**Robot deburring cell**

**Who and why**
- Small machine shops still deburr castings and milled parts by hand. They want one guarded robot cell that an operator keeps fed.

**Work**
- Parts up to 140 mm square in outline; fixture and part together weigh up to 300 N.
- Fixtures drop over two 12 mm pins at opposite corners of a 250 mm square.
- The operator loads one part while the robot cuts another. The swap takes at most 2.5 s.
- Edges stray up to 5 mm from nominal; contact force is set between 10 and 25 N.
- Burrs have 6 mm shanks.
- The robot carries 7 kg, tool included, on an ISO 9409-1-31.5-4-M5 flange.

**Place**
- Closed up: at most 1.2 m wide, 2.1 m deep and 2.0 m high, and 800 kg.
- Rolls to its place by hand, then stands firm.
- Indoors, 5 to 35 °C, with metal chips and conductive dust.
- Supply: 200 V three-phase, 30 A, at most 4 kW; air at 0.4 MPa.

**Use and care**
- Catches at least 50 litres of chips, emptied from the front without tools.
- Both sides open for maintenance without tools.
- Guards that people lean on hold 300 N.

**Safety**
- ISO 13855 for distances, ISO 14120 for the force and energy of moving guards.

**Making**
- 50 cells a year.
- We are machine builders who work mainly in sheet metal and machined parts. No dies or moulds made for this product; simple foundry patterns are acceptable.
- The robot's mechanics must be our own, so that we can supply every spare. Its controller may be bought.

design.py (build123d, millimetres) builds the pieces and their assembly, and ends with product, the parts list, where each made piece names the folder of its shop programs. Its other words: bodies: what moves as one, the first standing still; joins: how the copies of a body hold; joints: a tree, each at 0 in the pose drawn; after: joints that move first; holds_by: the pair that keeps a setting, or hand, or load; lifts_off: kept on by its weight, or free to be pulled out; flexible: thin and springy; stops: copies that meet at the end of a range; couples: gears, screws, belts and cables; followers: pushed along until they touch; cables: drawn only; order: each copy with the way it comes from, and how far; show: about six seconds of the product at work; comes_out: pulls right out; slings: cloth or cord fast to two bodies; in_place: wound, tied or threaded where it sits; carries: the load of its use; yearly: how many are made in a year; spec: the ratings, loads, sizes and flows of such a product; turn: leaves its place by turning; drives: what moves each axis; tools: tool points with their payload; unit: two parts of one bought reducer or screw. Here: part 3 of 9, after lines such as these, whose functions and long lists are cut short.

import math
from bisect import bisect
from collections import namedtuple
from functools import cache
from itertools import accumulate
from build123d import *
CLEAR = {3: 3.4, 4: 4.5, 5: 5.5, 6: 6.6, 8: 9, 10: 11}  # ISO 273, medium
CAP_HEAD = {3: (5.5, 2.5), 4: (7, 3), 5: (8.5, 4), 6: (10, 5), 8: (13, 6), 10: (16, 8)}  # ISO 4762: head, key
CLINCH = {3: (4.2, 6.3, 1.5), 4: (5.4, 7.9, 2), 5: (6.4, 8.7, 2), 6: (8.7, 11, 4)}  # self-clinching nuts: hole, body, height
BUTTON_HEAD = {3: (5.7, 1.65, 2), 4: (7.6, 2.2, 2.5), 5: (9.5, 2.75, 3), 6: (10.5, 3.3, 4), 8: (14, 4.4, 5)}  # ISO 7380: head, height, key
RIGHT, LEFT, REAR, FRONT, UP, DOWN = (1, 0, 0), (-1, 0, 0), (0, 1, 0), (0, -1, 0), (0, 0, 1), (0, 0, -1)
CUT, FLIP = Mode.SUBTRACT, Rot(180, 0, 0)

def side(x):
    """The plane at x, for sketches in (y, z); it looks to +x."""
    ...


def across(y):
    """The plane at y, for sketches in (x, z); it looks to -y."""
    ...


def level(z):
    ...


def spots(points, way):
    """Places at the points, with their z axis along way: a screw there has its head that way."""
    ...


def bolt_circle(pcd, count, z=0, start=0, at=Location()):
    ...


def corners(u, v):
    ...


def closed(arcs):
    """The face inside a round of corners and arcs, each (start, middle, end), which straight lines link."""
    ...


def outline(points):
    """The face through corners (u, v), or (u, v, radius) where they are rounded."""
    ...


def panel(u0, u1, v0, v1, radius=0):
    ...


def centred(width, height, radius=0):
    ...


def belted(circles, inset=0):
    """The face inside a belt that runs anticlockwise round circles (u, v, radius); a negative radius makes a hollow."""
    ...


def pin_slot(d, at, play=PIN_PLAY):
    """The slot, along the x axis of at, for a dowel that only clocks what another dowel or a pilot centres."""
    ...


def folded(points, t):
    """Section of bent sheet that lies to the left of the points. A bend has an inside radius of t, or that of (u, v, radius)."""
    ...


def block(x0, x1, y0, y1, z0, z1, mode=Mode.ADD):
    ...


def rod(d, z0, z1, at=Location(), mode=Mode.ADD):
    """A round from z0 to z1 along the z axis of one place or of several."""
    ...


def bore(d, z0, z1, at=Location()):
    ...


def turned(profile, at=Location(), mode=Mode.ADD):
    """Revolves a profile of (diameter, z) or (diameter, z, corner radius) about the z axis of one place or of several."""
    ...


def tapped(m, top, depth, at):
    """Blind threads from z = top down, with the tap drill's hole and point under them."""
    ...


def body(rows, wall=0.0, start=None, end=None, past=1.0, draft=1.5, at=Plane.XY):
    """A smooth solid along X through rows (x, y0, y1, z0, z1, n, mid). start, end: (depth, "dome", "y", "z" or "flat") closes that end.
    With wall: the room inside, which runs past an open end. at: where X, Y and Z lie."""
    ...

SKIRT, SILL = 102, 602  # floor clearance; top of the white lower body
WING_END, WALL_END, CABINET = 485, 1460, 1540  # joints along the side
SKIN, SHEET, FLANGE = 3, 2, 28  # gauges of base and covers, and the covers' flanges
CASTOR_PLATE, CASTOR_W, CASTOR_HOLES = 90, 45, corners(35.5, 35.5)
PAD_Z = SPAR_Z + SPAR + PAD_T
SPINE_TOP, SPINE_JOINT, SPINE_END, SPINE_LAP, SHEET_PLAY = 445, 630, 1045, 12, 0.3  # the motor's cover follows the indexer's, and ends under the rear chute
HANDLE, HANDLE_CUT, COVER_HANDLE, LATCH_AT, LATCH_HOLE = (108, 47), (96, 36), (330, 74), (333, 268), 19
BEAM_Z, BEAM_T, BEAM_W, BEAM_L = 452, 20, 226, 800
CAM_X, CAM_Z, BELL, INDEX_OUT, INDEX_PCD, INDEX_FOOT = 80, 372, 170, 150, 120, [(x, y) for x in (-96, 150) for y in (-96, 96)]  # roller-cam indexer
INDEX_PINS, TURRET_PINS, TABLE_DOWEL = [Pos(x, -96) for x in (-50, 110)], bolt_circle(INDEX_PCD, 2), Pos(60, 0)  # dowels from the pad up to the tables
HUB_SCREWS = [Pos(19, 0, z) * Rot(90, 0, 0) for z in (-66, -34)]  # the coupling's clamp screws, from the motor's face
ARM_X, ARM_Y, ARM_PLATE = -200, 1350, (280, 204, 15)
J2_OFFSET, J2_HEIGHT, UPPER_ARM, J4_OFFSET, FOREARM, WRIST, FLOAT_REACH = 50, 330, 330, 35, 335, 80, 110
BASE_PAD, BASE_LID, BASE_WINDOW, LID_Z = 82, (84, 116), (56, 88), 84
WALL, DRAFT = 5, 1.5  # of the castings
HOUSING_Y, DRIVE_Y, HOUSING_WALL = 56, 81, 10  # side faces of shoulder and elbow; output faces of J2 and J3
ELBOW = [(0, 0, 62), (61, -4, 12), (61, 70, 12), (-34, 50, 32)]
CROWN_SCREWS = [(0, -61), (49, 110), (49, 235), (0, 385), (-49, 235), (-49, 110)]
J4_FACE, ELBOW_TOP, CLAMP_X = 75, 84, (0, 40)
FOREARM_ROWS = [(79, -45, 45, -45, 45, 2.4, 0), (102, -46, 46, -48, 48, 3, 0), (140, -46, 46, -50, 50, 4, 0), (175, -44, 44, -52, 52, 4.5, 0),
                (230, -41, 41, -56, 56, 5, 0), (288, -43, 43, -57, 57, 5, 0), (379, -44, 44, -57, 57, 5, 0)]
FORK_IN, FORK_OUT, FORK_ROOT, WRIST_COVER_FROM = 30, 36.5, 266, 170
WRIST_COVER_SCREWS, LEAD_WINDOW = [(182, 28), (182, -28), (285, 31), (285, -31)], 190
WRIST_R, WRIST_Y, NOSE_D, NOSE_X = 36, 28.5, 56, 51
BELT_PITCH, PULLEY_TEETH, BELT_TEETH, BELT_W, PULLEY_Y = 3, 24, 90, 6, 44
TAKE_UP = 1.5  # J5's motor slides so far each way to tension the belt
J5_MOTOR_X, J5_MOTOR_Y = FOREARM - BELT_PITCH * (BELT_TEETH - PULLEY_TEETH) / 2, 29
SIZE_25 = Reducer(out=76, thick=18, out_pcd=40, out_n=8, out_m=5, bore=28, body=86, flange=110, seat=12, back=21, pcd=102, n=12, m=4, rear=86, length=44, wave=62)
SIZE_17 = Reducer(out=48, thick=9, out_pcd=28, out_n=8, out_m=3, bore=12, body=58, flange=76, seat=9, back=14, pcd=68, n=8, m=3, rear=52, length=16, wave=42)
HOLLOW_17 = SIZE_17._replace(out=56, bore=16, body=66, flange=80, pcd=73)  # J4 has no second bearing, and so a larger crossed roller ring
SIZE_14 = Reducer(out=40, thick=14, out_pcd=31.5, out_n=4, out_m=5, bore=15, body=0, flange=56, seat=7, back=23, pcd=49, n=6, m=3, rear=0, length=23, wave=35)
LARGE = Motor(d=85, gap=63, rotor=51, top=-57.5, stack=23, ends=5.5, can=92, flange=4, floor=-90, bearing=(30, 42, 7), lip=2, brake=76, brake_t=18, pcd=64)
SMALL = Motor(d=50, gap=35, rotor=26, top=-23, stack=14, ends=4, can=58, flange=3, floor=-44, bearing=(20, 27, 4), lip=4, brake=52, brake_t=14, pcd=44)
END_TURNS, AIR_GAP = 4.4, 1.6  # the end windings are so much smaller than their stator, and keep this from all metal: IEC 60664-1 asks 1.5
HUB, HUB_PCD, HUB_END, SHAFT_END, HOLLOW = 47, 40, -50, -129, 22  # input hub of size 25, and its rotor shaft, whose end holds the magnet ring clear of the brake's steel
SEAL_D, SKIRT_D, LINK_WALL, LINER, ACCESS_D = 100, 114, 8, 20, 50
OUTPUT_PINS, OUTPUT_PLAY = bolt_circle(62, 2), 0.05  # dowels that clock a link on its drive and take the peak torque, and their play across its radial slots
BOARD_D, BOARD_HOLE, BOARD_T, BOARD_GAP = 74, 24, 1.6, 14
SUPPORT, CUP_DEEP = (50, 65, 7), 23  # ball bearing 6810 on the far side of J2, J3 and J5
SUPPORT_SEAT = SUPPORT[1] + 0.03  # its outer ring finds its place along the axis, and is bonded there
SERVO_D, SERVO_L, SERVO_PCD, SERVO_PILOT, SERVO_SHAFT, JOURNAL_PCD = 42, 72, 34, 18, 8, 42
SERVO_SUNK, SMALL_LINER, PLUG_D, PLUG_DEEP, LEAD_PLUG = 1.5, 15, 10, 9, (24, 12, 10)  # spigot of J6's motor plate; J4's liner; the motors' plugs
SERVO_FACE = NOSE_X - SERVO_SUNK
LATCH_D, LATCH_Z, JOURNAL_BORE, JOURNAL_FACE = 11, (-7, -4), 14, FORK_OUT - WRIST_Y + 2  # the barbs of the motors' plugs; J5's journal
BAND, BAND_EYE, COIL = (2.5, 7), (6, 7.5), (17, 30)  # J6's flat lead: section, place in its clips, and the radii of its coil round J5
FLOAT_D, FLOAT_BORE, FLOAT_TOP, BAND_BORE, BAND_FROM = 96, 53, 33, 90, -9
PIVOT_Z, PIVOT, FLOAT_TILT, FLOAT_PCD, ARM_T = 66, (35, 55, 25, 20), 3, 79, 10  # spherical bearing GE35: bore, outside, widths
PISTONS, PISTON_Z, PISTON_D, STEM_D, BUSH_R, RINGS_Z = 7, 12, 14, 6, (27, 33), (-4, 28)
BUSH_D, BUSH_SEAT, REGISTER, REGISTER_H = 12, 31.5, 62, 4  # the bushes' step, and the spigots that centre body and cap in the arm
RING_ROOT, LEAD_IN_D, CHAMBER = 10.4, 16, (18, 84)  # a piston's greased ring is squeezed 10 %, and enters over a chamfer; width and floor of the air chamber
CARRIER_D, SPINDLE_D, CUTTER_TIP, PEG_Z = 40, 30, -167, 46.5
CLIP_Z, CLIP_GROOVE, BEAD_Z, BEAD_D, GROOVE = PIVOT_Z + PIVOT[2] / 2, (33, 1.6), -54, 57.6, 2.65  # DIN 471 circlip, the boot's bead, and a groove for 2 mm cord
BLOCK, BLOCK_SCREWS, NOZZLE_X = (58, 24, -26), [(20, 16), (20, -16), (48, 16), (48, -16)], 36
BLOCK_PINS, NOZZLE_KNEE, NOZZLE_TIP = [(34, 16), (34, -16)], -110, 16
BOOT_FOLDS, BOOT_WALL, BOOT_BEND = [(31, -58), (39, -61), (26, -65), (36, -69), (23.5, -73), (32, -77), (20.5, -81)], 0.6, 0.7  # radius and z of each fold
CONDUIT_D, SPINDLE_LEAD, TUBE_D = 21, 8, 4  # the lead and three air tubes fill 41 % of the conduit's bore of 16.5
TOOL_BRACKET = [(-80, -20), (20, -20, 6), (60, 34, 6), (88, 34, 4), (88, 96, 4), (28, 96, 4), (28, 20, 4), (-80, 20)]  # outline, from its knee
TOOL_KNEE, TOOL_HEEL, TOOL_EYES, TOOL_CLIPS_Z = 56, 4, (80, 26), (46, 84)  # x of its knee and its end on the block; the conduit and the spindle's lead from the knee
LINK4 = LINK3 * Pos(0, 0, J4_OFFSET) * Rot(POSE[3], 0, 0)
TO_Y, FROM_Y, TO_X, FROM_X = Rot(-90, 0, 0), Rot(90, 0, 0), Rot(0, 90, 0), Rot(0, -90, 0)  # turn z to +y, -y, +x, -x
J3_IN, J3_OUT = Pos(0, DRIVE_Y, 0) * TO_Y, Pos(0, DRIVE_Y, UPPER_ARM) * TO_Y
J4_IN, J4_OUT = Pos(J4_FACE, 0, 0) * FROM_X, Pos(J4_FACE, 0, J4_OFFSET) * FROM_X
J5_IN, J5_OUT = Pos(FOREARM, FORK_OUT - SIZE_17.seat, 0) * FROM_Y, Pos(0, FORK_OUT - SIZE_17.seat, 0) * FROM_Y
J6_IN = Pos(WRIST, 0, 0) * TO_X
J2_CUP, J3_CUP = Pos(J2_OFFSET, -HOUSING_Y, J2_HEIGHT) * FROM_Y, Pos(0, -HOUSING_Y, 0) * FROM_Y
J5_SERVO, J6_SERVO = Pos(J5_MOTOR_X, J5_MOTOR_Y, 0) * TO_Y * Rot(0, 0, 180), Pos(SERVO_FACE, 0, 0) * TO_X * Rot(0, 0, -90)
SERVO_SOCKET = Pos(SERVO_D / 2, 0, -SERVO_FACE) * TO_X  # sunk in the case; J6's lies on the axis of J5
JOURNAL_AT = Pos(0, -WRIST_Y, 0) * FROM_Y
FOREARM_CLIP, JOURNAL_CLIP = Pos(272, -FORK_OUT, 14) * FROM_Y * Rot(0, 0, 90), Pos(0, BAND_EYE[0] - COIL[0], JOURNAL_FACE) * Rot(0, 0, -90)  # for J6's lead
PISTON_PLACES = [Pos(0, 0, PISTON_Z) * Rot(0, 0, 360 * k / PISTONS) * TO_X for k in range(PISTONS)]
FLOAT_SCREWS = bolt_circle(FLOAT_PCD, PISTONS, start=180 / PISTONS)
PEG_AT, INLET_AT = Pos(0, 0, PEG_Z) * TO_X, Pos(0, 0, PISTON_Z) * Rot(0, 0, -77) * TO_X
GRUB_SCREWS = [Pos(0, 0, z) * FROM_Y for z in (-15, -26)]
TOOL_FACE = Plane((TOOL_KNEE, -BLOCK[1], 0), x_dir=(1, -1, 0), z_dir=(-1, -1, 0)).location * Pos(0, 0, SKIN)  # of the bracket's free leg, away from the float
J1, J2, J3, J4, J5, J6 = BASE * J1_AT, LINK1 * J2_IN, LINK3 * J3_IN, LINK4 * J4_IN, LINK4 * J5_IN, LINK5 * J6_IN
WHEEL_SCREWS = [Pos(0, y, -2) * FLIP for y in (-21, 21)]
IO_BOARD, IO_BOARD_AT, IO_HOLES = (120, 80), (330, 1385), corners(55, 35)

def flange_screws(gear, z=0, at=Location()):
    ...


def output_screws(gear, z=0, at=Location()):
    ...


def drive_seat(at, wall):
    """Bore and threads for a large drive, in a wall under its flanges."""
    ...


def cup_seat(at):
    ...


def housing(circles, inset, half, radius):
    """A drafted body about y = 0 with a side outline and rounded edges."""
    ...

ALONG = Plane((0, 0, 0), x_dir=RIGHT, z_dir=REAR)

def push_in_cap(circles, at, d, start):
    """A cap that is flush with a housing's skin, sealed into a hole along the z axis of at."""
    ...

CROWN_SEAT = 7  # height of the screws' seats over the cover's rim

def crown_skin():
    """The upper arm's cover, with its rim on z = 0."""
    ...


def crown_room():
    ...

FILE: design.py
def make_arm_cover():
    with BuildPart() as part:
        add(crown_skin())
        add(crown_room(), mode=CUT)
        bore(CLEAR[4], 0, CROWN_SEAT, [Pos(*p) for p in CROWN_SCREWS])
        bore(8, CROWN_SEAT, 20, [Pos(*p) for p in CROWN_SCREWS])
    return part.part


ELBOW_ACCESS, ELBOW_NOSE, CLAMP_SCREWS = 36, 72, [Pos(x, 0, ELBOW_TOP) for x in CLAMP_X]


@cache
def elbow_skin():
    with BuildPart() as part:
        add(housing(ELBOW, 0, HOUSING_Y, 4))
        rod(ELBOW_NOSE, -2, 6, J4_OUT)
        rod(16, -5, 0, CLAMP_SCREWS)
    return part.part


@cache
def elbow_room():
    return housing(ELBOW, WALL, HOUSING_Y - HOUSING_WALL, 2)

def make_elbow():
    with BuildPart() as part:
        add(elbow_skin())
        add(elbow_room(), mode=CUT)
        drive_seat(J3_IN, HOUSING_WALL)
        cup_seat(J3_CUP)
        bore(HOLLOW_17.out, -2, 0, J4_OUT)
        bore(ELBOW_ACCESS, 6, 150, J4_OUT)  # a driver reaches J4's screws through here
        bore(SMALL_LINER, 0, 6, J4_OUT)
        bore(CLEAR[3], 0, 6, output_screws(HOLLOW_17, at=J4_OUT))
        bore(5, -9, 0, CLAMP_SCREWS)
    return part.part


def make_elbow_cap():
    return push_in_cap(ELBOW, J4_OUT, ELBOW_ACCESS, 110)


def clip_eye(d):
    """y and z of a conduit in its clip, from the clip's screw."""
    return d / 2 + 9, d / 2 + 1.5


CONDUIT_AT = clip_eye(CONDUIT_D)
CONDUIT_CLIP = CLAMP_SCREWS[0] * Pos(0, 0, SKIN)


def make_conduit_bracket():
    """Low enough to pass the upper arm's bridge when the forearm folds over backward."""
    with BuildPart() as part:
        extrude(side(CLAMP_X[0] - 20) * folded([(-42, ELBOW_TOP + 17), (-42, ELBOW_TOP), (42, ELBOW_TOP), (42, ELBOW_TOP + 17)], SKIN), CLAMP_X[1] + 28)
        bore(CLEAR[5], 0, SKIN, CLAMP_SCREWS)
    return part.part


@cache
def forearm_skin(wall=0):
    return body(FOREARM_ROWS, wall, end=(44, "z"), at=ALONG)


@cache
def forearm_room():
    with BuildPart() as part:
        add(body([(102, -39, 39, -41, 41, 3, 0), (135, -41, 41, -44, 44, 3.8, 0), (164, -39, 39, -43, 43, 4, 0)], at=ALONG))
        extrude(side(160) * centred(2 * FORK_IN, 71, 8), FORK_ROOT - WALL - 161)
        rod(SERVO_D, 0, 2, J5_SERVO, CUT)  # leaves the pad for J5's motor
    return part.part


def fork_gap():
    return Solid.extrude(level(-60) * panel(FORK_ROOT, 400, -FORK_IN, FORK_IN, 6), (0, 0, 120))


def wrist_cover_screws(y, way):
    return spots([(x, way * y, z) for x, z in WRIST_COVER_SCREWS], (0, way, 0))


def servo_screws(at, z=0):
    """Turned so that a key passes J5's belt and pulley."""
    return bolt_circle(SERVO_PCD, 4, z, 20, at)


def motor_slots():
    """For the screws and the pilot of J5's motor, on its seat."""
    return [J5_SERVO * Pos(p.position) * belted([(-TAKE_UP, 0, d / 2), (TAKE_UP, 0, d / 2)])
            for p, d in [*((p, CLEAR[3] + 0.2) for p in servo_screws(Location())), (Location(), SERVO_PILOT + 0.2)]]


def lead_window():
    """A finger reaches the plugs of J4 and J5 through here."""
    return across(-FORK_OUT) * belted([(LEAD_WINDOW, 0, 14), (J5_MOTOR_X - 14, 0, 14)])


def make_forearm():
    seat, wall = -HOLLOW_17.back - SMALL.flange, FORK_OUT - FORK_IN
    with BuildPart() as part:
        add(forearm_skin())
        add(forearm_room(), mode=CUT)
        add(fork_gap(), mode=CUT)
        for way in (1, -1):
            block(WRIST_COVER_FROM, 400, way * FORK_OUT, way * 70, -60, 60, CUT)
            bore(3, -wall - 3, 0, wrist_cover_screws(FORK_OUT, way))
        bore(HOLLOW_17.flange + 2, seat, 0, J4_IN)
        bore(SMALL.can, seat - 12, seat, J4_IN)
        bore(3, seat - 11, seat, flange_screws(HOLLOW_17, at=J4_IN))
        bore(SIZE_17.body, -SIZE_17.seat, 0, J5_IN)
        bore(3, -SIZE_17.seat, 0, flange_screws(SIZE_17, at=J5_IN))
        bore(SUPPORT_SEAT, 0, FORK_OUT, Pos(FOREARM, 0, 0) * FROM_Y)
        bore(SERVO_D + 4, -70, -50, J5_SERVO)
        extrude(motor_slots(), 10, mode=CUT)
        extrude(lead_window(), -wall - 2, mode=CUT)
        bore(3, -wall - 3, 0, FOREARM_CLIP)
    return part.part


WRIST_COVER_SEAT = FORK_OUT + 6


def make_wrist_cover():
    """The cover on +y; the other is the same, turned about the forearm."""
    with BuildPart() as inside:
        add(forearm_skin(2))
        block(0, WRIST_COVER_FROM + 3, -70, 70, -60, 60, CUT)
        rod(10, -10, 20, wrist_cover_screws(FORK_OUT, 1), CUT)
    with BuildPart() as part:
        add(forearm_skin())
        block(WRIST_COVER_FROM + 0.5, 400, FORK_OUT, 70, -60, 60, Mode.INTERSECT)
        add(inside.part, mode=CUT)
        bore(CLEAR[3], -6, 0, wrist_cover_screws(WRIST_COVER_SEAT, 1))
        bore(6.4, 0, 20, wrist_cover_screws(WRIST_COVER_SEAT, 1))
    return part.part


@cache
def wrist_skin():
    with BuildPart() as part:
        turned([(0, -WRIST_Y), (2 * WRIST_R - 2, -WRIST_Y, 3), (2 * WRIST_R, 0), (2 * WRIST_R - 2, WRIST_Y, 3), (0, WRIST_Y)], TO_Y)
        rod(NOSE_D, 10, NOSE_X, TO_X)
    return part.part


def make_wrist():
    with BuildPart() as part:
        add(wrist_skin())
        turned([(0, SERVO_SUNK), (SERVO_D + 1.8, SERVO_SUNK), (SERVO_D + 1, SERVO_SUNK - 0.4), (SERVO_D + 1, -SERVO_L - 1), (0, -SERVO_L - 1)], J6_SERVO, CUT)
        tapped(3, NOSE_X - WRIST, 9, flange_screws(SIZE_14, at=J6_IN))
        bore(SIZE_17.out, -2, 0, J5_OUT)
        bore(CLEAR[3], 0, 3, output_screws(SIZE_17, at=J5_OUT))
        bore(6, 3, 20, output_screws(SIZE_17, at=J5_OUT))
        bore(35, -WRIST_Y, 0, JOURNAL_AT)
        tapped(3, 0, 7, bolt_circle(JOURNAL_PCD, 4, start=45, at=JOURNAL_AT))
    return part.part


# ---------------------------------------------------------------- turned parts of the drives


def can_end(motor):
    return motor.floor - motor.bearing[2] - motor.lip


def motor_can(gear, motor):
    """Holds stator, bearing and brake on the back of a reducer."""
    top, face, end, seat = -gear.back, -gear.back - motor.flange, can_end(motor), motor.floor - motor.bearing[2]
    step, outer, race, relief = motor.top - motor.stack, motor.can - 0.05, motor.bearing[1] - 0.01, motor.d - END_TURNS + 2 * AIR_GAP
    with BuildPart() as part:
        turned([(gear.rear + 1, top), (gear.flange, top), (gear.flange, face), (outer, face), (outer, end + 1), (outer - 2, end), (race - 4, end), (race - 4, seat), (race, seat),
                (race, motor.floor), (relief, motor.floor), (relief, step), (motor.d + 0.1, step), (motor.d + 0.1, -gear.length - 1), (gear.rear, -gear.length - 1), (gear.rear, top - 0.5)])
        bore(CLEAR[gear.m], face, top, flange_screws(gear))
        bore(3, end, motor.floor, bolt_circle(motor.pcd, 3))
        bore(6, end, motor.floor, Pos(0, motor.pcd / 2 - 2))  # the stator's leads
    return part.part


def make_large_can():
    return motor_can(SIZE_25, LARGE)


def make_small_can():
    return motor_can(HOLLOW_17, SMALL)


ROTOR_BACK = HUB_END - 34


def make_large_shaft():
    seat, journal = LARGE.rotor - 0.08, LARGE.bearing[0] + 0.01
    with BuildPart() as part:
        turned([(HUB, HUB_END + 2), (seat, HUB_END + 2), (seat, ROTOR_BACK + 0.5), (seat - 1, ROTOR_BACK), (33, ROTOR_BACK), (33, LARGE.floor), (journal, LARGE.floor),
                (journal, SHAFT_END + 1), (journal - 1, SHAFT_END), (HOLLOW, SHAFT_END), (HOLLOW, HUB_END), (HUB, HUB_END)])
        bore(CLEAR[3], ROTOR_BACK, HUB_END, bolt_circle(HUB_PCD, 6))
    return part.part


SMALL_END = -78


def make_small_shaft():
    seat, journal, front, hollow = SMALL.rotor - 0.08, SMALL.bearing[0] + 0.01, -HOLLOW_17.thick - 1, HOLLOW_17.bore
    shoulder = SMALL.bearing[0] + 2
    with BuildPart() as part:
        turned([(hollow, front), (journal - 1, front), (journal, front - 0.5), (journal, -17), (seat, -17), (seat, -40), (shoulder, -40), (shoulder, SMALL.floor), (journal, SMALL.floor),
                (journal, SMALL_END + 1), (journal - 1, SMALL_END), (hollow, SMALL_END)])
    return part.part


def liner(d, wall, top, end):
    """Keeps the cables off the spinning shaft; its barb snaps behind the wall of the link on the drive's output."""
    with BuildPart() as part:
        turned([(d - 2 * wall + 1, top + 2), (d + 5, top + 2), (d + 5, top), (d + 0.04, top), (d + 0.04, -0.1), (d + 0.66, -0.1), (d + 0.66, -0.5), (d - 0.1, -2.5), (d - 0.1, end + 0.4), (d - 0.5, end),
                (d - 2 * wall, end), (d - 2 * wall, top + 1.5)])
    return part.part


def make_large_liner():
    return liner(LINER, 1.5, LINK_WALL, SHAFT_END - 1)


def make_small_liner():
    return liner(SMALL_LINER, 1, 6, SMALL_END - 1)


def make_cup():
    """Closes the back of J2 or J3, turns the cables into the hollow shaft, and is the second cheek's journal."""
    journal, shoulder = SUPPORT[0] + 0.01, DRIVE_Y - HOUSING_Y
    with BuildPart() as part:
        turned([(LARGE.can - 3, -2), (LARGE.can - 0.05, -2), (LARGE.can - 0.05, 0), (SIZE_25.flange, 0), (SIZE_25.flange, 4), (95, 4), (95, CUP_DEEP - 1), (93, CUP_DEEP), (54, CUP_DEEP), (54, shoulder),
                (journal, shoulder), (journal, shoulder + 6.5), (journal - 1, shoulder + 7), (44, shoulder + 7), (44, CUP_DEEP - 3), (LARGE.can - 3, CUP_DEEP - 3)])
        bore(CLEAR[3], 0, 4, bolt_circle(SIZE_25.pcd, 6))
    return part.part


def make_journal():
    """The wrist's second pivot; J6's plug passes through it."""
    journal, lip = SUPPORT[0] + 0.01, FORK_OUT - WRIST_Y
    with BuildPart() as part:
        turned([(JOURNAL_BORE, -3), (34, -3), (34.96, -2.5), (34.96, 0), (journal - 1, 0), (journal, 0.5), (journal, lip), (54, lip), (54, JOURNAL_FACE),
                (JOURNAL_BORE + 1, JOURNAL_FACE), (JOURNAL_BORE, JOURNAL_FACE - 0.5)])
        bore(CLEAR[3], 0, JOURNAL_FACE, bolt_circle(JOURNAL_PCD, 4, start=45))
        tapped(3, 0, 6, JOURNAL_CLIP)
    return part.part


def make_servo_plate():
    """Between J6's motor and its reducer: one spigot centres it in the wrist, the other centres the reducer on the motor."""
    back, front, face = SERVO_D + 1 - 0.02, SIZE_14.bore + 8 - 0.02, WRIST - SIZE_14.back - SERVO_FACE
    with BuildPart() as part:
        turned([(SERVO_PILOT, 0), (back - 0.6, 0), (back, 0.3), (back, SERVO_SUNK), (NOSE_D, SERVO_SUNK), (NOSE_D, face), (front, face), (front, face + 1.7), (front - 0.6, face + 2), (SERVO_PILOT, face + 2)])
        bore(CLEAR[3], 0, face, bolt_circle(SIZE_14.pcd, SIZE_14.n) + servo_screws(Location()))
        bore(6, 2.8, face, servo_screws(Location()))
    return part.part


def make_encoder_board():
    with BuildPart() as part:
        rod(BOARD_D, 0, BOARD_T)
        bore(BOARD_HOLE, 0, BOARD_T)
        bore(3.2, 0, BOARD_T, bolt_circle(LARGE.pcd, 3))
    return part.part


def make_interface_board():
    with BuildPart() as part:
        extrude(centred(*IO_BOARD), BOARD_T)
        bore(3.2, 0, BOARD_T, [Pos(*p) for p in IO_HOLES])
    return part.part


# ---------------------------------------------------------------- float tool

FLOAT_ARM_PINS = [Pos(x - FLOAT_REACH, y, FLOAT_TOP) * Rot(0, 0, 90) for x, y in BLOCK_PINS]  # a hole and a slot
NOZZLE_SCREWS = spots([(NOZZLE_X, BLOCK[1], z) for z in (-19, 0)], REAR)
TOOL_SCREWS = spots([(x, -BLOCK[1] - SKIN, 0) for x in (14, 40)], FRONT)
SPINDLE_CLIP_D = SPINDLE_LEAD + TUBE_D
TOOL_CLIPS = [TOOL_FACE * Pos(TOOL_EYES[0] - CONDUIT_AT[0], z) * Rot(0, 0, -90) for z in TOOL_CLIPS_Z]
SPINDLE_CLIP = TOOL_FACE * Pos(TOOL_EYES[1] + clip_eye(SPINDLE_CLIP_D)[0], TOOL_CLIPS_Z[1]) * Rot(0, 0, 90)


def make_tool_block():
    """Sits on the ISO 9409-1-31.5-4-M5 flange."""
    length, half, low = BLOCK
    with BuildPart() as part:
        block(-2, length, -half, half, low, FLOAT_TOP)
        bore(SIZE_14.out, -2, 0, TO_X)
        bore(CLEAR[5], 0, 9, output_screws(SIZE_14, at=TO_X))
        bore(9.5, 9, length, output_screws(SIZE_14, at=TO_X))
        turned([(0, 0), (5, 0), (5, 7), (0, 8)], TO_X * Pos(-SIZE_14.out_pcd / 2, 0), CUT)
        tapped(5, FLOAT_TOP, 12, [Pos(*p) for p in BLOCK_SCREWS])
        tapped(4, 0, 10, NOZZLE_SCREWS)
        tapped(5, -SKIN, 11, TOOL_SCREWS)
        bore(6, FLOAT_TOP - 8, FLOAT_TOP, [Pos(*p) for p in BLOCK_PINS])
    return part.part


def make_tool_bracket():
    """The conduit ends here, on the tool's fixed part; only a slack loop of lead goes on to the floating spindle."""
    tip = (TOOL_FACE * Pos(100, 0, -SKIN)).position
    with BuildPart() as part:
        extrude(folded([(tip.X, tip.Y), (TOOL_KNEE, -BLOCK[1]), (TOOL_HEEL, -BLOCK[1])], SKIN), 100, both=True)
        extrude(TOOL_FACE * outline(TOOL_BRACKET), 60, both=True, mode=Mode.INTERSECT)
        bore(CLEAR[5], -SKIN, 0, TOOL_SCREWS)
        bore(CLINCH[5][0], -SKIN, 0, [*TOOL_CLIPS, SPINDLE_CLIP])
    return part.part


def make_float_arm():
    with BuildPart() as part:
        extrude(level(FLOAT_TOP) * belted([(0, 0, FLOAT_D / 2), (14 - FLOAT_REACH, BLOCK[1] - 5, 5), (14 - FLOAT_REACH, 5 - BLOCK[1], 5)]), ARM_T)
        turned([(0, FLOAT_TOP), (REGISTER + 1, FLOAT_TOP), (REGISTER, FLOAT_TOP + 0.5), (REGISTER, CAP_Z - 0.5), (REGISTER + 1, CAP_Z), (0, CAP_Z)], mode=CUT)
        bore(6, 0, ARM_T, FLOAT_ARM_PINS[0])
        extrude(pin_slot(6, FLOAT_ARM_PINS[1]), ARM_T, mode=CUT)
        bore(CLEAR[3], FLOAT_TOP, FLOAT_TOP + ARM_T, FLOAT_SCREWS)
        bore(CLEAR[5], FLOAT_TOP, FLOAT_TOP + ARM_T, [Pos(x - FLOAT_REACH, y) for x, y in BLOCK_SCREWS])
    return part.part


def groove(root, z, width):
    turned([(root, z), (FLOAT_D, z), (FLOAT_D, z + width), (root, z + width)], mode=CUT)


def on_bush_seat(d):
    """The step that a bush is pressed against is the drill's cone."""
    return BUSH_SEAT - (PISTON_D - 0.5 - d) / 2 / math.tan(math.radians(59))


def make_float_body():
    land, spigot, top, floor = BAND_BORE - 0.06, REGISTER - 0.03, FLOAT_TOP + REGISTER_H, CHAMBER[1] / 2
    with BuildPart() as part:
        turned([(FLOAT_BORE, -58), (60, -58), (60, -50), (76, -50), (FLOAT_D, -32), (FLOAT_D, BAND_FROM), (land, BAND_FROM), (land, FLOAT_TOP - 1), (land - 1, FLOAT_TOP),
                (spigot, FLOAT_TOP), (spigot, top - 0.5), (spigot - 1, top), (FLOAT_BORE, top)])
        for z, width, root in ((RINGS_Z[0], GROOVE, 86.8), (RINGS_Z[1], GROOVE, 86.8), (PISTON_Z, *CHAMBER), (BEAD_Z, GROOVE, BEAD_D)):  # two O-rings, the air chamber and the boot's bead
            groove(root, z - width / 2, width)
        turned([(0, 20), (BUSH_D, 20), (BUSH_D, on_bush_seat(BUSH_D)), (PISTON_D - 0.5, BUSH_SEAT), (PISTON_D, BUSH_SEAT),
                (PISTON_D, floor - (LEAD_IN_D - PISTON_D) / 2), (LEAD_IN_D, floor), (LEAD_IN_D, FLOAT_D / 2), (0, FLOAT_D / 2)], PISTON_PLACES, CUT)
        bore(6, 20, FLOAT_D / 2, GRUB_SCREWS)  # plugged holes through which a key frees the spindle
        tapped(3, FLOAT_TOP, 9, FLOAT_SCREWS)
    return part.part


def make_float_band():
    with BuildPart() as part:
        turned([(BAND_BORE, BAND_FROM + 1.5), (BAND_BORE + 1, BAND_FROM), (FLOAT_D, BAND_FROM), (FLOAT_D, FLOAT_TOP), (BAND_BORE, FLOAT_TOP)])
        bore(5, 40, FLOAT_D / 2, INLET_AT)
    return part.part


CAP_Z = FLOAT_TOP + ARM_T


def make_float_cap():
    lip, seat = PIVOT_Z + PIVOT[3] / 2, PIVOT[1] + 0.04  # the race is bonded in
    spigot, low = REGISTER - 0.03, CAP_Z - REGISTER_H
    with BuildPart() as part:
        turned([(PIVOT[1] + 1, low), (spigot - 1, low), (spigot, low + 0.5), (spigot, CAP_Z), (92, CAP_Z), (92, CAP_Z + 6), (90, CAP_Z + 7), (72, CAP_Z + 7), (66, CAP_Z + 16), (66, lip + 1), (60, lip + 4),
                (50, lip + 4), (50, lip), (seat, lip), (seat, low + 1)])
        bore(CLEAR[3], CAP_Z, CAP_Z + 7, FLOAT_SCREWS)
        bore(3, 20, 50, PEG_AT)
    return part.part


def make_carrier():
    """The sleeve that holds the spindle, hangs in the spherical bearing and is centred by the pistons."""
    seat, shoulder = PIVOT[0] + 0.02, PIVOT_Z - PIVOT[2] / 2
    with BuildPart() as part:
        turned([(SPINDLE_D, -73), (CARRIER_D - 1, -73), (CARRIER_D, -72.5), (CARRIER_D, shoulder), (seat, shoulder), (seat, 83), (seat - 1, 84), (SPINDLE_D, 84)])
        groove(CLIP_GROOVE[0], CLIP_Z, CLIP_GROOVE[1])
        bore(5.8, 10, CARRIER_D / 2, PEG_AT)  # a peg in here takes the motor's torque
        bore(5, 10, CARRIER_D / 2, GRUB_SCREWS)
    return part.part


def make_piston():
    """Along z from the float's axis."""
    tip, neck, head, stem = CARRIER_D / 2, BUSH_R[1], PISTON_D - 0.1, STEM_D - 0.04
    with BuildPart() as part:
        turned([(0, tip), (2, tip), (stem, tip + 1.5), (stem, neck), (head, neck), (head, neck + 1.6), (RING_ROOT, neck + 1.6), (RING_ROOT, neck + 1.6 + GROOVE), (head, neck + 1.6 + GROOVE), (head, neck + 6), (0, neck + 6)])
    return part.part


def make_bush():
    """Guides a piston's stem and stops its head. It passes the piston's bore without touching it."""
    tight, collar = BUSH_D + 0.05, PISTON_D - 0.7
    with BuildPart() as part:
        turned([(STEM_D, BUSH_R[0]), (BUSH_D - 0.6, BUSH_R[0]), (tight, BUSH_R[0] + 0.6), (tight, on_bush_seat(tight)), (collar, on_bush_seat(collar)), (collar, BUSH_R[1]), (STEM_D, BUSH_R[1])])
        bore(1.2, *BUSH_R, Pos(0, (STEM_D + BUSH_D) / 4))  # vents the room under the piston
    return part.part


# ---------------------------------------------------------------- bought: fasteners, bearings, seals


def hexagon(across_flats):
    r = across_flats / math.sqrt(3)
    return outline([(r * math.cos(k * math.pi / 3), r * math.sin(k * math.pi / 3)) for k in range(6)])


def shank(m, length):
    lead = min(0.12 * m, 0.6)
    return [(m, 0), (m, lead - length), (m - 2 * lead, -length), (0, -length)]


@cache
def make_cap_screw(m, length):
    head, key = CAP_HEAD[m]
    with BuildPart() as part:
        turned([(0, m), (0.9 * head, m), (head, 0.9 * m), (head, 0), *shank(m, length)])
        extrude(level(m) * hexagon(key), -0.55 * m, mode=CUT)
    return part.part


@cache
def make_button_screw(m, length):
    head, high, key = BUTTON_HEAD[m]
    with BuildPart() as part:
        turned([(0, high), (0.4 * head, high), (0.9 * head, 0.4 * high), (head, 0.15 * high), (head, 0), *shank(m, length)])
        extrude(level(high) * hexagon(0.9 * key), -0.6 * high, mode=CUT)
    return part.part


def make_countersunk_screw(m, length):
    head = 2.24 * m
    with BuildPart() as part:
        turned([(0, 0), (head, 0), (m, (m - head) / 2), *shank(m, length)[1:]])
        extrude(hexagon(0.6 * m), -0.4 * m, mode=CUT)
    return part.part


def make_stud(m, length):
    with BuildPart() as part:
        turned([(0, 0), *((d, -z) for d, z in shank(m, length))])
    return part.part


def make_clinch_nut(m):
    hole, across_body, high = CLINCH[m]
    with BuildPart() as part:
        turned([(m, -0.9), (hole, -0.9), (hole, 0), (across_body, 0), (across_body, high), (m, high)])
    return part.part


def make_set_screw(m, length):
    with BuildPart() as part:
        turned([(0, 0), *shank(m, length)])
        extrude(hexagon(m / 2), -0.4 * length, mode=CUT)
    return part.part


def make_nut(m, across_flats, high):
    with BuildPart() as part:
        extrude(hexagon(across_flats), high)
        bore(m, 0, high)
    return part.part


@cache
def make_dowel(d, length):
    lead = d / 10
    with BuildPart() as part:
        turned([(0, 0), (d - 2 * lead, 0), (d, lead), (d, length - lead), (d - 2 * lead, length), (0, length)])
    return part.part


@cache
def make_ring(inside, outside, high):
    with BuildPart() as part:
        rod(outside, 0, high)
        bore(inside, 0, high)
        chamfer(part.edges().filter_by(GeomType.CIRCLE), 0.3)
    return part.part


def make_inner_ring(size):
    return make_ring(size[0], size[0] + 0.32 * (size[1] - size[0]), size[2])


def make_outer_ring(size):
    return make_ring(size[0] + 0.32 * (size[1] - size[0]) + 0.5, size[1], size[2])


def make_o_ring(inside, cord):
    with BuildPart() as part:
        Torus((inside + cord) / 2, cord / 2)
    return part.part


def make_lip_seal():
    lip, rim = SIZE_25.body - 0.6, SEAL_D + 0.2
    with BuildPart() as part:
        turned([(rim, -2), (lip + 4, -2), (lip, -5.5), (lip, -6.2), (lip + 3, -6.2), (lip + 6, -3.5), (SEAL_D - 3, -3.5), (SEAL_D - 3, -7), (rim, -7)])
    return part.part


def make_v_ring(shaft, high):
    """Grips a shaft above z = 0, and its lip runs on the face at z = 0."""
    grip = round(0.98 * shaft, 1)  # stretched on
    with BuildPart() as part:
        turned([(grip, 2), (grip, high), (shaft + 10, high), (shaft + 10, 2.4), (shaft + 16, 0.8), (shaft + 15, -0.2), (shaft + 6, 2)])
    return part.part


# ---------------------------------------------------------------- bought: drives


@cache
def make_reducer_housing(gear):
    """Circular spline and the outer race of the crossed roller bearing."""
    with BuildPart() as part:
        rod(gear.flange, -gear.back, -gear.seat)
        if gear.body:
            rod(gear.body, -gear.seat, -3)
            rod(gear.rear - 0.03, -gear.length, -gear.back)
        bore(gear.out + 0.4, -gear.thick - 0.3, 0)
        bore(gear.wave + 1, 1.5 - gear.length, 0)
        bore(HUB + 0.6 if gear is SIZE_25 else gear.bore + 8, -gear.length, 0)
        bore(CLEAR[gear.m], -gear.back, -gear.seat, flange_screws(gear))
        if gear is not SIZE_25:
            bore(*seal_seat(gear))
        if gear is SIZE_14:  # lead-in for the motor plate's spigot
            turned([(0, -gear.length), (gear.bore + 8.8, -gear.length), (gear.bore + 8, 0.4 - gear.length), (0, 0.4 - gear.length)], mode=CUT)
    return part.part


def seal_seat(gear):
    """Diameter, floor and mouth of the recess for a wrist reducer's own seal."""
    return (gear.out + 6, -6, -3) if gear.body else (gear.out + 3.4, -gear.seat - 3, -gear.seat)


def make_reducer_seal(gear):
    rim, floor, mouth = seal_seat(gear)
    with BuildPart() as part:
        turned([(rim, floor), (rim, mouth), (gear.out + 1, mouth), (gear.out - 0.8, floor + 1), (gear.out + 1, floor)])
    return part.part


@cache
def make_reducer_output(gear):
    """Flexspline and the inner race."""
    with BuildPart() as part:
        turned([(0, 0), (gear.out - 1, 0), (gear.out - 0.03, -0.5), (gear.out - 0.03, -gear.thick), (0, -gear.thick)])
        rod(gear.wave + 0.6, 2 - gear.length, -gear.thick)
        bore(gear.wave, -gear.length, -gear.thick)
        bore(gear.out_m, -thread_depth(gear), 0, output_screws(gear))
        if gear is SIZE_14:  # ISO 9409-1-31.5-4-M5
            bore(gear.bore, -gear.thick, -5)
            bore(20, -3, 0)
            bore(5, -6, 0, Pos(-gear.out_pcd / 2, 0))
        else:
            bore(gear.bore, -gear.thick, 0)
        if gear is SIZE_25:
            bore(6, -7, 0, OUTPUT_PINS)
    return part.part


def thread_depth(gear):
    return 2 * gear.out_m + 1


def wave_generator(gear):
    rod(gear.wave - 0.6, 2.5 - gear.length, max(-gear.thick - 1, 12 - gear.length) if gear is SIZE_25 else -gear.thick - 1)


def make_large_input():
    with BuildPart() as part:
        wave_generator(SIZE_25)
        rod(SIZE_25.bore - 0.6, HUB_END, -2)
        rod(HUB - 0.03, HUB_END, -SIZE_25.length + 3)
        bore(HOLLOW, HUB_END, 0)
        bore(3, HUB_END, HUB_END + 7, bolt_circle(HUB_PCD, 6))
    return part.part


def make_hollow_input():
    with BuildPart() as part:
        wave_generator(HOLLOW_17)
        rod(HOLLOW_17.bore + 7.4, -17, -HOLLOW_17.thick - 1)
        bore(SMALL.bearing[0] + 0.05, -17, 0)
    return part.part


def flatted(z0, z1, mode=Mode.ADD, tight=0):
    """A motor shaft's round with its flat."""
    r = SERVO_SHAFT / 2 - tight
    half = math.sqrt(r * r - (r - 0.5) ** 2)
    face = closed([(Vector(r - 0.5, half), Vector(-r, 0), Vector(r - 0.5, -half))])
    extrude(level(z0) * face, z1 - z0, mode=mode)


def make_stub_input():
    with BuildPart() as part:
        wave_generator(SIZE_17)
        rod(19.4, FORK_OUT - SIZE_17.seat - PULLEY_Y, -SIZE_17.thick - 1)
        flatted(FORK_OUT - SIZE_17.seat - PULLEY_Y - 8, -SIZE_17.length)
    return part.part


def make_blind_input():
    with BuildPart() as part:
        wave_generator(SIZE_14)
        rod(SIZE_14.bore - 0.6, -SIZE_14.length, -6)
        flatted(-SIZE_14.length, -6, CUT, -0.02)
    return part.part


def rotor_d(motor):
    return motor.gap - 1.2


def slots(motor):
    return bolt_circle((motor.gap + motor.d - 3) / 2, 18)


@cache
def make_stator(motor):
    with BuildPart() as part:
        rod(motor.d, motor.top - motor.stack, motor.top)
        chamfer(part.edges().filter_by(GeomType.CIRCLE), 0.3)
        bore(motor.gap, motor.top - motor.stack, motor.top)
        bore(motor.d / 14, motor.top - motor.stack, motor.top, slots(motor))
    return part.part


@cache
def make_windings(motor):
    low, inside, outside = motor.top - motor.stack, rotor_d(motor) + 2 * AIR_GAP, motor.d - END_TURNS
    with BuildPart() as part:
        for z in (low - motor.ends, motor.top):
            turned([(inside, z, 1), (outside, z, 1), (outside, z + motor.ends, 1), (inside, z + motor.ends, 1)])
        rod(motor.d / 14, low, motor.top, slots(motor))
    return part.part


def make_rotor(motor):
    with BuildPart() as part:
        rod(rotor_d(motor), motor.top - motor.stack - 1, motor.top + 1)
        bore(motor.rotor, motor.top - motor.stack - 1, motor.top + 1)
    return part.part


def brake_end(motor):
    return can_end(motor) - motor.brake_t


BOARD_Z = brake_end(LARGE) - BOARD_GAP - BOARD_T


def make_brake(motor):
    top = can_end(motor)
    with BuildPart() as part:
        rod(motor.brake, brake_end(motor), top)
        bore(motor.bearing[0] + 6, brake_end(motor), top)
        bore(motor.pcd - 6, top - 5.2, top - 1.8)
        bore(CLEAR[3], brake_end(motor), top, bolt_circle(motor.pcd, 3))
        bore(7, brake_end(motor), top, [Pos(0, motor.pcd / 2 - 2), Pos(0, motor.pcd / 2 + 1), Pos(0, motor.brake / 2 - 1)])
    return part.part


def make_brake_disc(motor):
    top = can_end(motor)
    with BuildPart() as part:
        rod(motor.pcd - 12, top - 5, top - 2)
        rod(motor.bearing[0] + 5, top - 11, top - 1)
        bore(motor.bearing[0] + 0.05, top - 11, top)
    return part.part


def make_small_encoder():
    top = brake_end(SMALL)
    with BuildPart() as part:
        rod(SMALL.brake, top - 8, top)
        bore(28, top - 8, top)
        bore(CLEAR[3], top - 8, top, bolt_circle(SMALL.pcd, 3))
        bore(7, top - 8, top, [Pos(0, SMALL.pcd / 2 - 2), Pos(0, SMALL.pcd / 2 + 1), Pos(0, SMALL.brake / 2 - 1)])
    return part.part


def make_servo_case():
    """Motor and brake of J5 and J6, with the mounting face on z = 0."""
    with BuildPart() as part:
        turned([(0, 2), (SERVO_PILOT - 0.03, 2), (SERVO_PILOT - 0.03, 0), (SERVO_D, 0), (SERVO_D, -40), (SERVO_D - 1, -40), (SERVO_D - 1, -41), (SERVO_D, -41), (SERVO_D, 14 - SERVO_L), (0, 14 - SERVO_L)])
        bore(SERVO_SHAFT + 0.4, -56, 2)
        bore(21, -38, -8)
        bore(3, -7, 0, servo_screws(Location()))
        extrude(SERVO_SOCKET * keyed(), -PLUG_DEEP, mode=CUT)
        bore(LATCH_D + 0.6, LATCH_Z[0] - 0.2, LATCH_Z[1], SERVO_SOCKET)
    return part.part


def keyed():
    """The section of a motor's plug, with the flat that keys it."""
    r = PLUG_D / 2
    return closed([(Vector(0.8 * r, 0.6 * r), Vector(-r, 0), Vector(0.8 * r, -0.6 * r))])

def plug_nose(proud):
    """A motor plug's keyed end, with the barbs of its latch."""
    extrude(level(-PLUG_DEEP) * keyed(), PLUG_DEEP + proud)
    for s in (-1, 1):
        root = s * (PLUG_D / 2 - 0.4)
        extrude(side(0) * outline([(root, LATCH_Z[0]), (s * LATCH_D / 2, LATCH_Z[1]), (root, LATCH_Z[1])]), 1, both=True)


def make_motor_plug():
    with BuildPart() as part:
        plug_nose(5)
    return part.part


def make_wrist_plug():
    """J6's angle plug. Its head stands out of the journal, where fingers squeeze its latch."""
    face = WRIST_Y + JOURNAL_FACE - SERVO_D / 2
    with BuildPart() as part:
        plug_nose(0)
        turned([(0, 0), (JOURNAL_BORE - 2, 0), (JOURNAL_BORE - 2, face + 2), (JOURNAL_BORE - 1, face + 2), (JOURNAL_BORE - 1, face + 12, 1), (0, face + 12)])
    return part.part


def make_lead_clip():
    """Grips J6's flat lead, which runs along y and stands on edge."""
    (thick, wide), (x, z) = BAND, BAND_EYE
    with BuildPart() as part:
        block(-4, x, -4, 4, 0, 1.5)
        block(x - thick / 2 - 1, x + thick / 2 + 1, -4, 4, 0, z + wide / 2 + 1)
        block(x - thick / 2, x + thick / 2, -4, 4, z - wide / 2, z + wide / 2, CUT)
        bore(CLEAR[3], 0, 1.5)
    return part.part


def make_lead_plug():
    """Socket and latched plug between a drive's own leads and the arm's harness."""
    length, width, high = LEAD_PLUG
    with BuildPart() as part:
        extrude(centred(length, width, 1), high)
        block(-0.3, 0.3, -width, width, high - 1, high, CUT)
    return part.part


def make_servo_encoder():
    with BuildPart() as part:
        turned([(0, 14 - SERVO_L), (SERVO_D - 2, 14 - SERVO_L), (SERVO_D - 2, -SERVO_L, 3), (0, -SERVO_L)])
    return part.part


def make_servo_shaft():
    with BuildPart() as part:
        rod(SERVO_SHAFT, -55, 4)
        rod(20, -37, -9)
        flatted(4, 22)
    return part.part


PULLEY_R, PULLEY_SCREW = BELT_PITCH * PULLEY_TEETH / math.tau, Pos(SERVO_SHAFT / 2 + 3.5, 0, 4) * TO_X
PULLEYS = [LINK4 * J5_SERVO * Pos(0, 0, PULLEY_Y - J5_MOTOR_Y), J5 * Pos(0, 0, FORK_OUT - SIZE_17.seat - PULLEY_Y - 8)]


def make_pulley(flanged=True):
    """Only the motor's has flanges, so that the slack belt slides onto the other from the side."""
    with BuildPart() as part:
        rod(2 * PULLEY_R - 0.76, 0, 8)
        bore(2, 0, 8, bolt_circle(2 * PULLEY_R - 1.3, PULLEY_TEETH))
        if flanged:
            rod(2 * PULLEY_R + 3, 0, 0.7)
            rod(2 * PULLEY_R + 3, 7.3, 8)
        flatted(0, 8, CUT, -0.01)
        bore(3, -4.5, 7, PULLEY_SCREW)
    return part.part


def make_belt():
    """Round two equal pulleys, the second at +x; its teeth are left off."""
    span = FOREARM - J5_MOTOR_X
    with BuildPart() as part:
        extrude(level(1) * belted([(0, 0, PULLEY_R + 0.8), (span, 0, PULLEY_R + 0.8)]), BELT_W)
        extrude(level(1) * belted([(0, 0, PULLEY_R - 0.38), (span, 0, PULLEY_R - 0.38)]), BELT_W, mode=CUT)
    return part.part


def make_battery_box():
    with BuildPart() as part:
        extrude(centred(50, 76, 4), -22)
        bore(3, -8, 0, [Pos(0, v) for v in (-30, 30)])
    return part.part


def make_arm_socket():
    with BuildPart() as part:
        turned([(0, -16), (30, -16), (30, 0), (38, 0), (38, 4), (32, 4), (32, 16), (0, 16)])
    return part.part


ARM_PLUG_KNEE = WALL_END + 42 - ARM_Y - BASE_PAD - SHEET


def make_arm_plug():
    """Goes through the rear wall's grommet onto the arm's socket; the robot cable leaves it downward."""
    with BuildPart() as part:
        turned([(32, 6), (37, 6), (38, 7), (38, ARM_PLUG_KNEE + 18, 8), (0, ARM_PLUG_KNEE + 18), (0, 16), (32, 16)])
        rod(26, 0, 40, Pos(0, 0, ARM_PLUG_KNEE) * FROM_Y)
    return part.part


def make_indexer_housing():
    """About the table's axis."""
    top, cam = SPINE_TOP - 7, Pos(CAM_X, 0, CAM_Z) * TO_Y
    with BuildPart() as part:
        extrude(level(PAD_Z) * panel(-110, 164, -110, 110, 12), 20)
        rod(190, PAD_Z, top)
        rod(96, -82, 82, cam)
        rod(76, 0, BELL - 10, cam)
        rod(120, BELL - 24, BELL, cam)
        extrude(cam * Pos(0, 0, BELL - 14) * centred(130, 130, 10), 14)
        bore(INDEX_OUT + 0.6, top - 16, top)
        bore(110, PAD_Z + 12, top)
        bore(40, PAD_Z, top)
        bore(48, -74, 74, cam)
        bore(24, 0, BELL, cam)
        bore(62, 92, BELL, cam)
        bore(110, BELL - 6, BELL, cam)
        bore(8, BELL - 14, BELL, [cam * p for p in bolt_circle(145, 4, start=45)])
        bore(CLEAR[10], PAD_Z, PAD_Z + 20, [Pos(*p) for p in INDEX_FOOT])
        bore(8, PAD_Z, PAD_Z + 20, INDEX_PINS)
        bore(12, 0, 70, [cam * Pos(0, 0, BELL) * p for p in HUB_SCREWS])  # a key reaches the coupling's clamp screws from above
    return part.part


def make_indexer_turret():
    with BuildPart() as part:
        turned([(40, BEAM_Z), (INDEX_OUT, BEAM_Z), (INDEX_OUT, SPINE_TOP - 22.7), (109.4, SPINE_TOP - 22.7), (109.4, PAD_Z + 12.3), (40, PAD_Z + 12.3)])
        bore(8, BEAM_Z - 17, BEAM_Z, bolt_circle(INDEX_PCD, 6, start=30))
        bore(10, BEAM_Z - 12, BEAM_Z, TURRET_PINS)
    return part.part


def make_indexer_cam():
    """Along z, from the motor's face."""
    with BuildPart() as part:
        rod(47.4, -BELL - 73.7, 73.7 - BELL)
        rod(22, -BELL, -52)
    return part.part


def make_coupling():
    with BuildPart() as part:
        turned([(22, -76), (56, -76), (56, -56), (48, -56), (48, -44), (56, -44), (56, -24), (22, -24)])
        bore(10.5, 6, 30, HUB_SCREWS)
        rod(10, 6, 12, HUB_SCREWS)
        extrude([p * level(12) * hexagon(5) for p in HUB_SCREWS], -3, mode=CUT)
    return part.part


def make_table_motor():
    with BuildPart() as part:
        extrude(centred(130, 130, 10), 12)
        rod(109.95, -6, 0)
        extrude(outline([(u * a, v * b) for (u, v), pair in zip(corners(1, 1), [((62, 26), (26, 62)), ((26, 62), (62, 26))] * 2) for a, b in pair]), 172)
        block(-92, -60, -20, 20, 120, 160)
        bore(22.6, -6, 165)
        bore(62, 25, 115)
        bore(CLEAR[8], 0, 12, bolt_circle(145, 4, start=45))
    return part.part


def make_table_encoder():
    with BuildPart() as part:
        turned([(0, 172), (84, 172), (84, 202, 6), (0, 202)])
    return part.part


def make_table_rotor():
    with BuildPart() as part:
        rod(22, -48, 164)
        rod(61, 26, 114)
    return part.part


def make_station_switch():
    with BuildPart() as part:
        block(-10, 10, -22, 22, -SHEET - 14, -SHEET)
        rod(12, -SHEET, 3)
        bore(4, -SHEET - 10, -SHEET, [Pos(0, y) for y in (-16, 16)])
    return part.part


def make_station_key():
    with BuildPart() as part:
        rod(12, 0, 16)
        block(-1, 1, -4, 4, 14, 16, CUT)
    return part.part


# ---------------------------------------------------------------- bought: tool


def make_pivot_ball():
    with BuildPart() as part:
        Sphere(23.5)
        rod(60, -PIVOT[2] / 2, PIVOT[2] / 2, mode=Mode.INTERSECT)
        bore(PIVOT[0], -20, 20)
    return part.part


def make_pivot_race():
    with BuildPart() as part:
        rod(PIVOT[1], -PIVOT[3] / 2, PIVOT[3] / 2)
        Sphere(23.56, mode=CUT)
    return part.part


def make_circlip():
    """DIN 471, 35 x 1.5."""
    root = CLIP_GROOVE[0] / 2
    with BuildPart() as part:
        rod(2 * root + 6.2, 0, 1.5, Pos(0, 0.8))
        block(-7.5, 7.5, -root - 4.5, -10, 0, 1.5)
        bore(2 * root, 0, 1.5)
        block(-2.5, 2.5, -2 * root, 0, 0, 1.5, CUT)
        bore(2.5, 0, 1.5, [Pos(x, -root - 2.2) for x in (-5, 5)])
    return part.part


def make_spindle():
    body_d = SPINDLE_D - 0.03
    with BuildPart() as part:
        turned([(0, 122), (20, 122), (body_d, 118), (body_d, -73), (40, -73), (40, -86), (36, -88), (36, -100), (28, -106), (12.4, -106), (12.4, 60), (0, 60)])
        rod(12, 122, 134)
    return part.part


def make_spindle_shaft():
    """With the quick-change holder and its 6 mm collet."""
    with BuildPart() as part:
        turned([(0, 59), (12, 59), (12, -106.5), (24, -106.5), (24, -120), (17, -126), (17, -140), (13, -144), (6, -144), (6, -122), (0, -122)])
    return part.part


def make_cutter():
    with BuildPart() as part:
        turned([(0, -122), (6, -122), (6, CUTTER_TIP + 20), (10, CUTTER_TIP + 20), (10, CUTTER_TIP), (0, CUTTER_TIP)])
        for k in range(6):
            extrude(Rot(0, 0, 60 * k) * level(CUTTER_TIP + 21) * outline([(3.6, 0), (6, 0), (6, 2.4)]), -22, mode=CUT)
    return part.part


def make_boot():
    """Three thin folds between a beaded cuff on the float's body and a neck on the spindle's collar."""
    cuff, neck = BOOT_FOLDS[0][1] - 0.5, BOOT_FOLDS[-1][1] + 0.5
    with BuildPart() as part:
        turned([(59.6, -50), (64, -50), (64, cuff), (59.6, cuff), (59.6, BEAD_Z - 1.2), (BEAD_D, BEAD_Z - 0.6), (BEAD_D, BEAD_Z + 1.2), (59.6, BEAD_Z + 1.2)])
        revolve(Plane.XZ * folded([(*p, BOOT_BEND) for p in BOOT_FOLDS], BOOT_WALL), Axis.Z)
        turned([(39.6, neck), (44, neck), (44, neck - 5), (39.6, neck - 5)])
    return part.part


def make_air_fitting():
    with BuildPart() as part:
        rod(5, -3, 0)
        extrude(hexagon(8), 5)
        rod(8, 5, 13)
        bore(2, -3, 13)
        bore(4, 5, 13)
    return part.part


def make_blow_nozzle():
    """Blows the chips off the edge. Along z from the tool block's side, with y up; its tip is bent toward the cutter."""
    knee, cutter = Vector(12, NOZZLE_KNEE, 6), Vector(NOZZLE_X - FLOAT_REACH, CUTTER_TIP + 8, -BLOCK[1])
    with BuildPart() as part:
        block(-8, 8, -26, 24, 0, 12)
        rod(5, NOZZLE_KNEE, 36, Pos(12, 0, 6) * TO_Y)
        with Locations(knee):
            Sphere(3.5)
        rod(4, 0, NOZZLE_TIP, spots([knee], cutter - knee))
        rod(10, -26, 24, Pos(12, 0, 6) * TO_Y)
        bore(CLEAR[4], 0, 12, [Pos(0, p.position.Z) for p in NOZZLE_SCREWS])
    return part.part


# ---------------------------------------------------------------- bought: fittings of the cell


def make_foot():
    with BuildPart() as part:
        turned([(0, 0), (80, 0), (80, 5), (40, 18), (26, 22), (0, 22)])
        extrude(level(22) * hexagon(22), 12)
        rod(16, 34, SKIRT + 32)
    return part.part


def make_castor_fork():
    """Hangs under z = 0, with the wheel trailing to the rear."""
    inside, outside = CASTOR_W / 2 + 1, CASTOR_W / 2 + 5
    with BuildPart() as part:
        extrude(centred(CASTOR_PLATE, CASTOR_PLATE, 6), -4)
        rod(72, -14, -4)
        extrude(side(0) * belted([(-12, -18, 6), (30, -62, 11), (17, -18, 6)]), outside, both=True)
        block(-inside, inside, -40, 70, -100, -16, CUT)
        rod(12, -outside, outside, Pos(0, 30, -62) * TO_X)
        bore(CLEAR[8], -4, 0, [Pos(*p) for p in CASTOR_HOLES])
    return part.part


def make_castor_wheel():
    half = CASTOR_W / 2
    with BuildPart() as part:
        turned([(12.1, -half - 0.8), (65, -half, 4), (65, half, 4), (12.1, half + 0.8)], Pos(0, 30, -62) * TO_X)
    return part.part


def make_cart_castor():
    with BuildPart() as part:
        extrude(centred(26, 52, 3), -2)
        extrude(side(0) * belted([(-9, -3, 2), (0, -19, 5), (9, -3, 2)]), 10, both=True)
        block(-8, 8, -20, 20, -40, -2, CUT)
        rod(5, -10, 10, Pos(0, 0, -19) * TO_X)
        bore(CLEAR[4], -2, 0, [Pos(0, p.position.Y) for p in WHEEL_SCREWS])
    return part.part


def make_cart_wheel():
    with BuildPart() as part:
        turned([(5.1, -7.5), (30, -7.5, 2), (30, 7.5, 2), (5.1, 7.5)], Pos(0, 0, -19) * TO_X)
    return part.part


def snap_body(width, height, deep):
    """The part of a snap-in fitting behind the sheet's face, with a barb at each end."""
    extrude(centred(width - 0.2, height - 0.2, 3), -deep)
    for way in (-1, 1):
        edge = way * (width / 2 - 0.1)
        extrude(across(0) * outline([(edge, -SHEET), (edge + way * 0.6, -SHEET), (edge, -SHEET - 4), (edge - way, -SHEET - 4)]), 8, both=True)


def make_handle():
    with BuildPart() as part:
        extrude(centred(*HANDLE, 7), 3)
        fillet(part.edges().group_by(Axis.Z)[-1], 1.5)
        snap_body(*HANDLE_CUT, 18)
        extrude(level(-16) * centred(HANDLE_CUT[0] - 4, HANDLE_CUT[1] - 4, 2), 16, mode=CUT)
        extrude(Pos(0, -4) * centred(HANDLE_CUT[0] - 4, HANDLE_CUT[1] - 12, 2), 3, mode=CUT)
    return part.part


def make_vent():
    with BuildPart() as part:
        extrude(centred(100, 100, 4), 4)
        snap_body(88, 88, 12)
        extrude(centred(84, 84, 2), -12, mode=CUT)
        extrude([Pos(0, 10 * k) * centred(78, 5, 2) for k in range(-3, 4)], 4, mode=CUT)
    return part.part


def make_latch_body():
    with BuildPart() as part:
        turned([(8.1, 3), (28, 3), (30, 0), (18, 0), (18, -12), (8.1, -12)])
    return part.part


def make_latch_knob():
    with BuildPart() as part:
        turned([(0, 17), (32, 17, 3), (35, 7), (20, 3.1), (8, 3.1), (8, -12.1), (0, -12.1)])
        extrude(level(-12.1) * centred(5.6, 5.6), -2.8)
        bore(4, -15, -3)
    return part.part


def make_latch_tongue():
    """Points along x and bears behind the wall."""
    with BuildPart() as part:
        extrude(across(0) * folded([(-8, -15.1), (20, -15.1), (27, -7), (44, -7)], 3), 8, both=True)
        extrude(level(-12) * centred(5.7, 5.7), -4, mode=CUT)
    return part.part
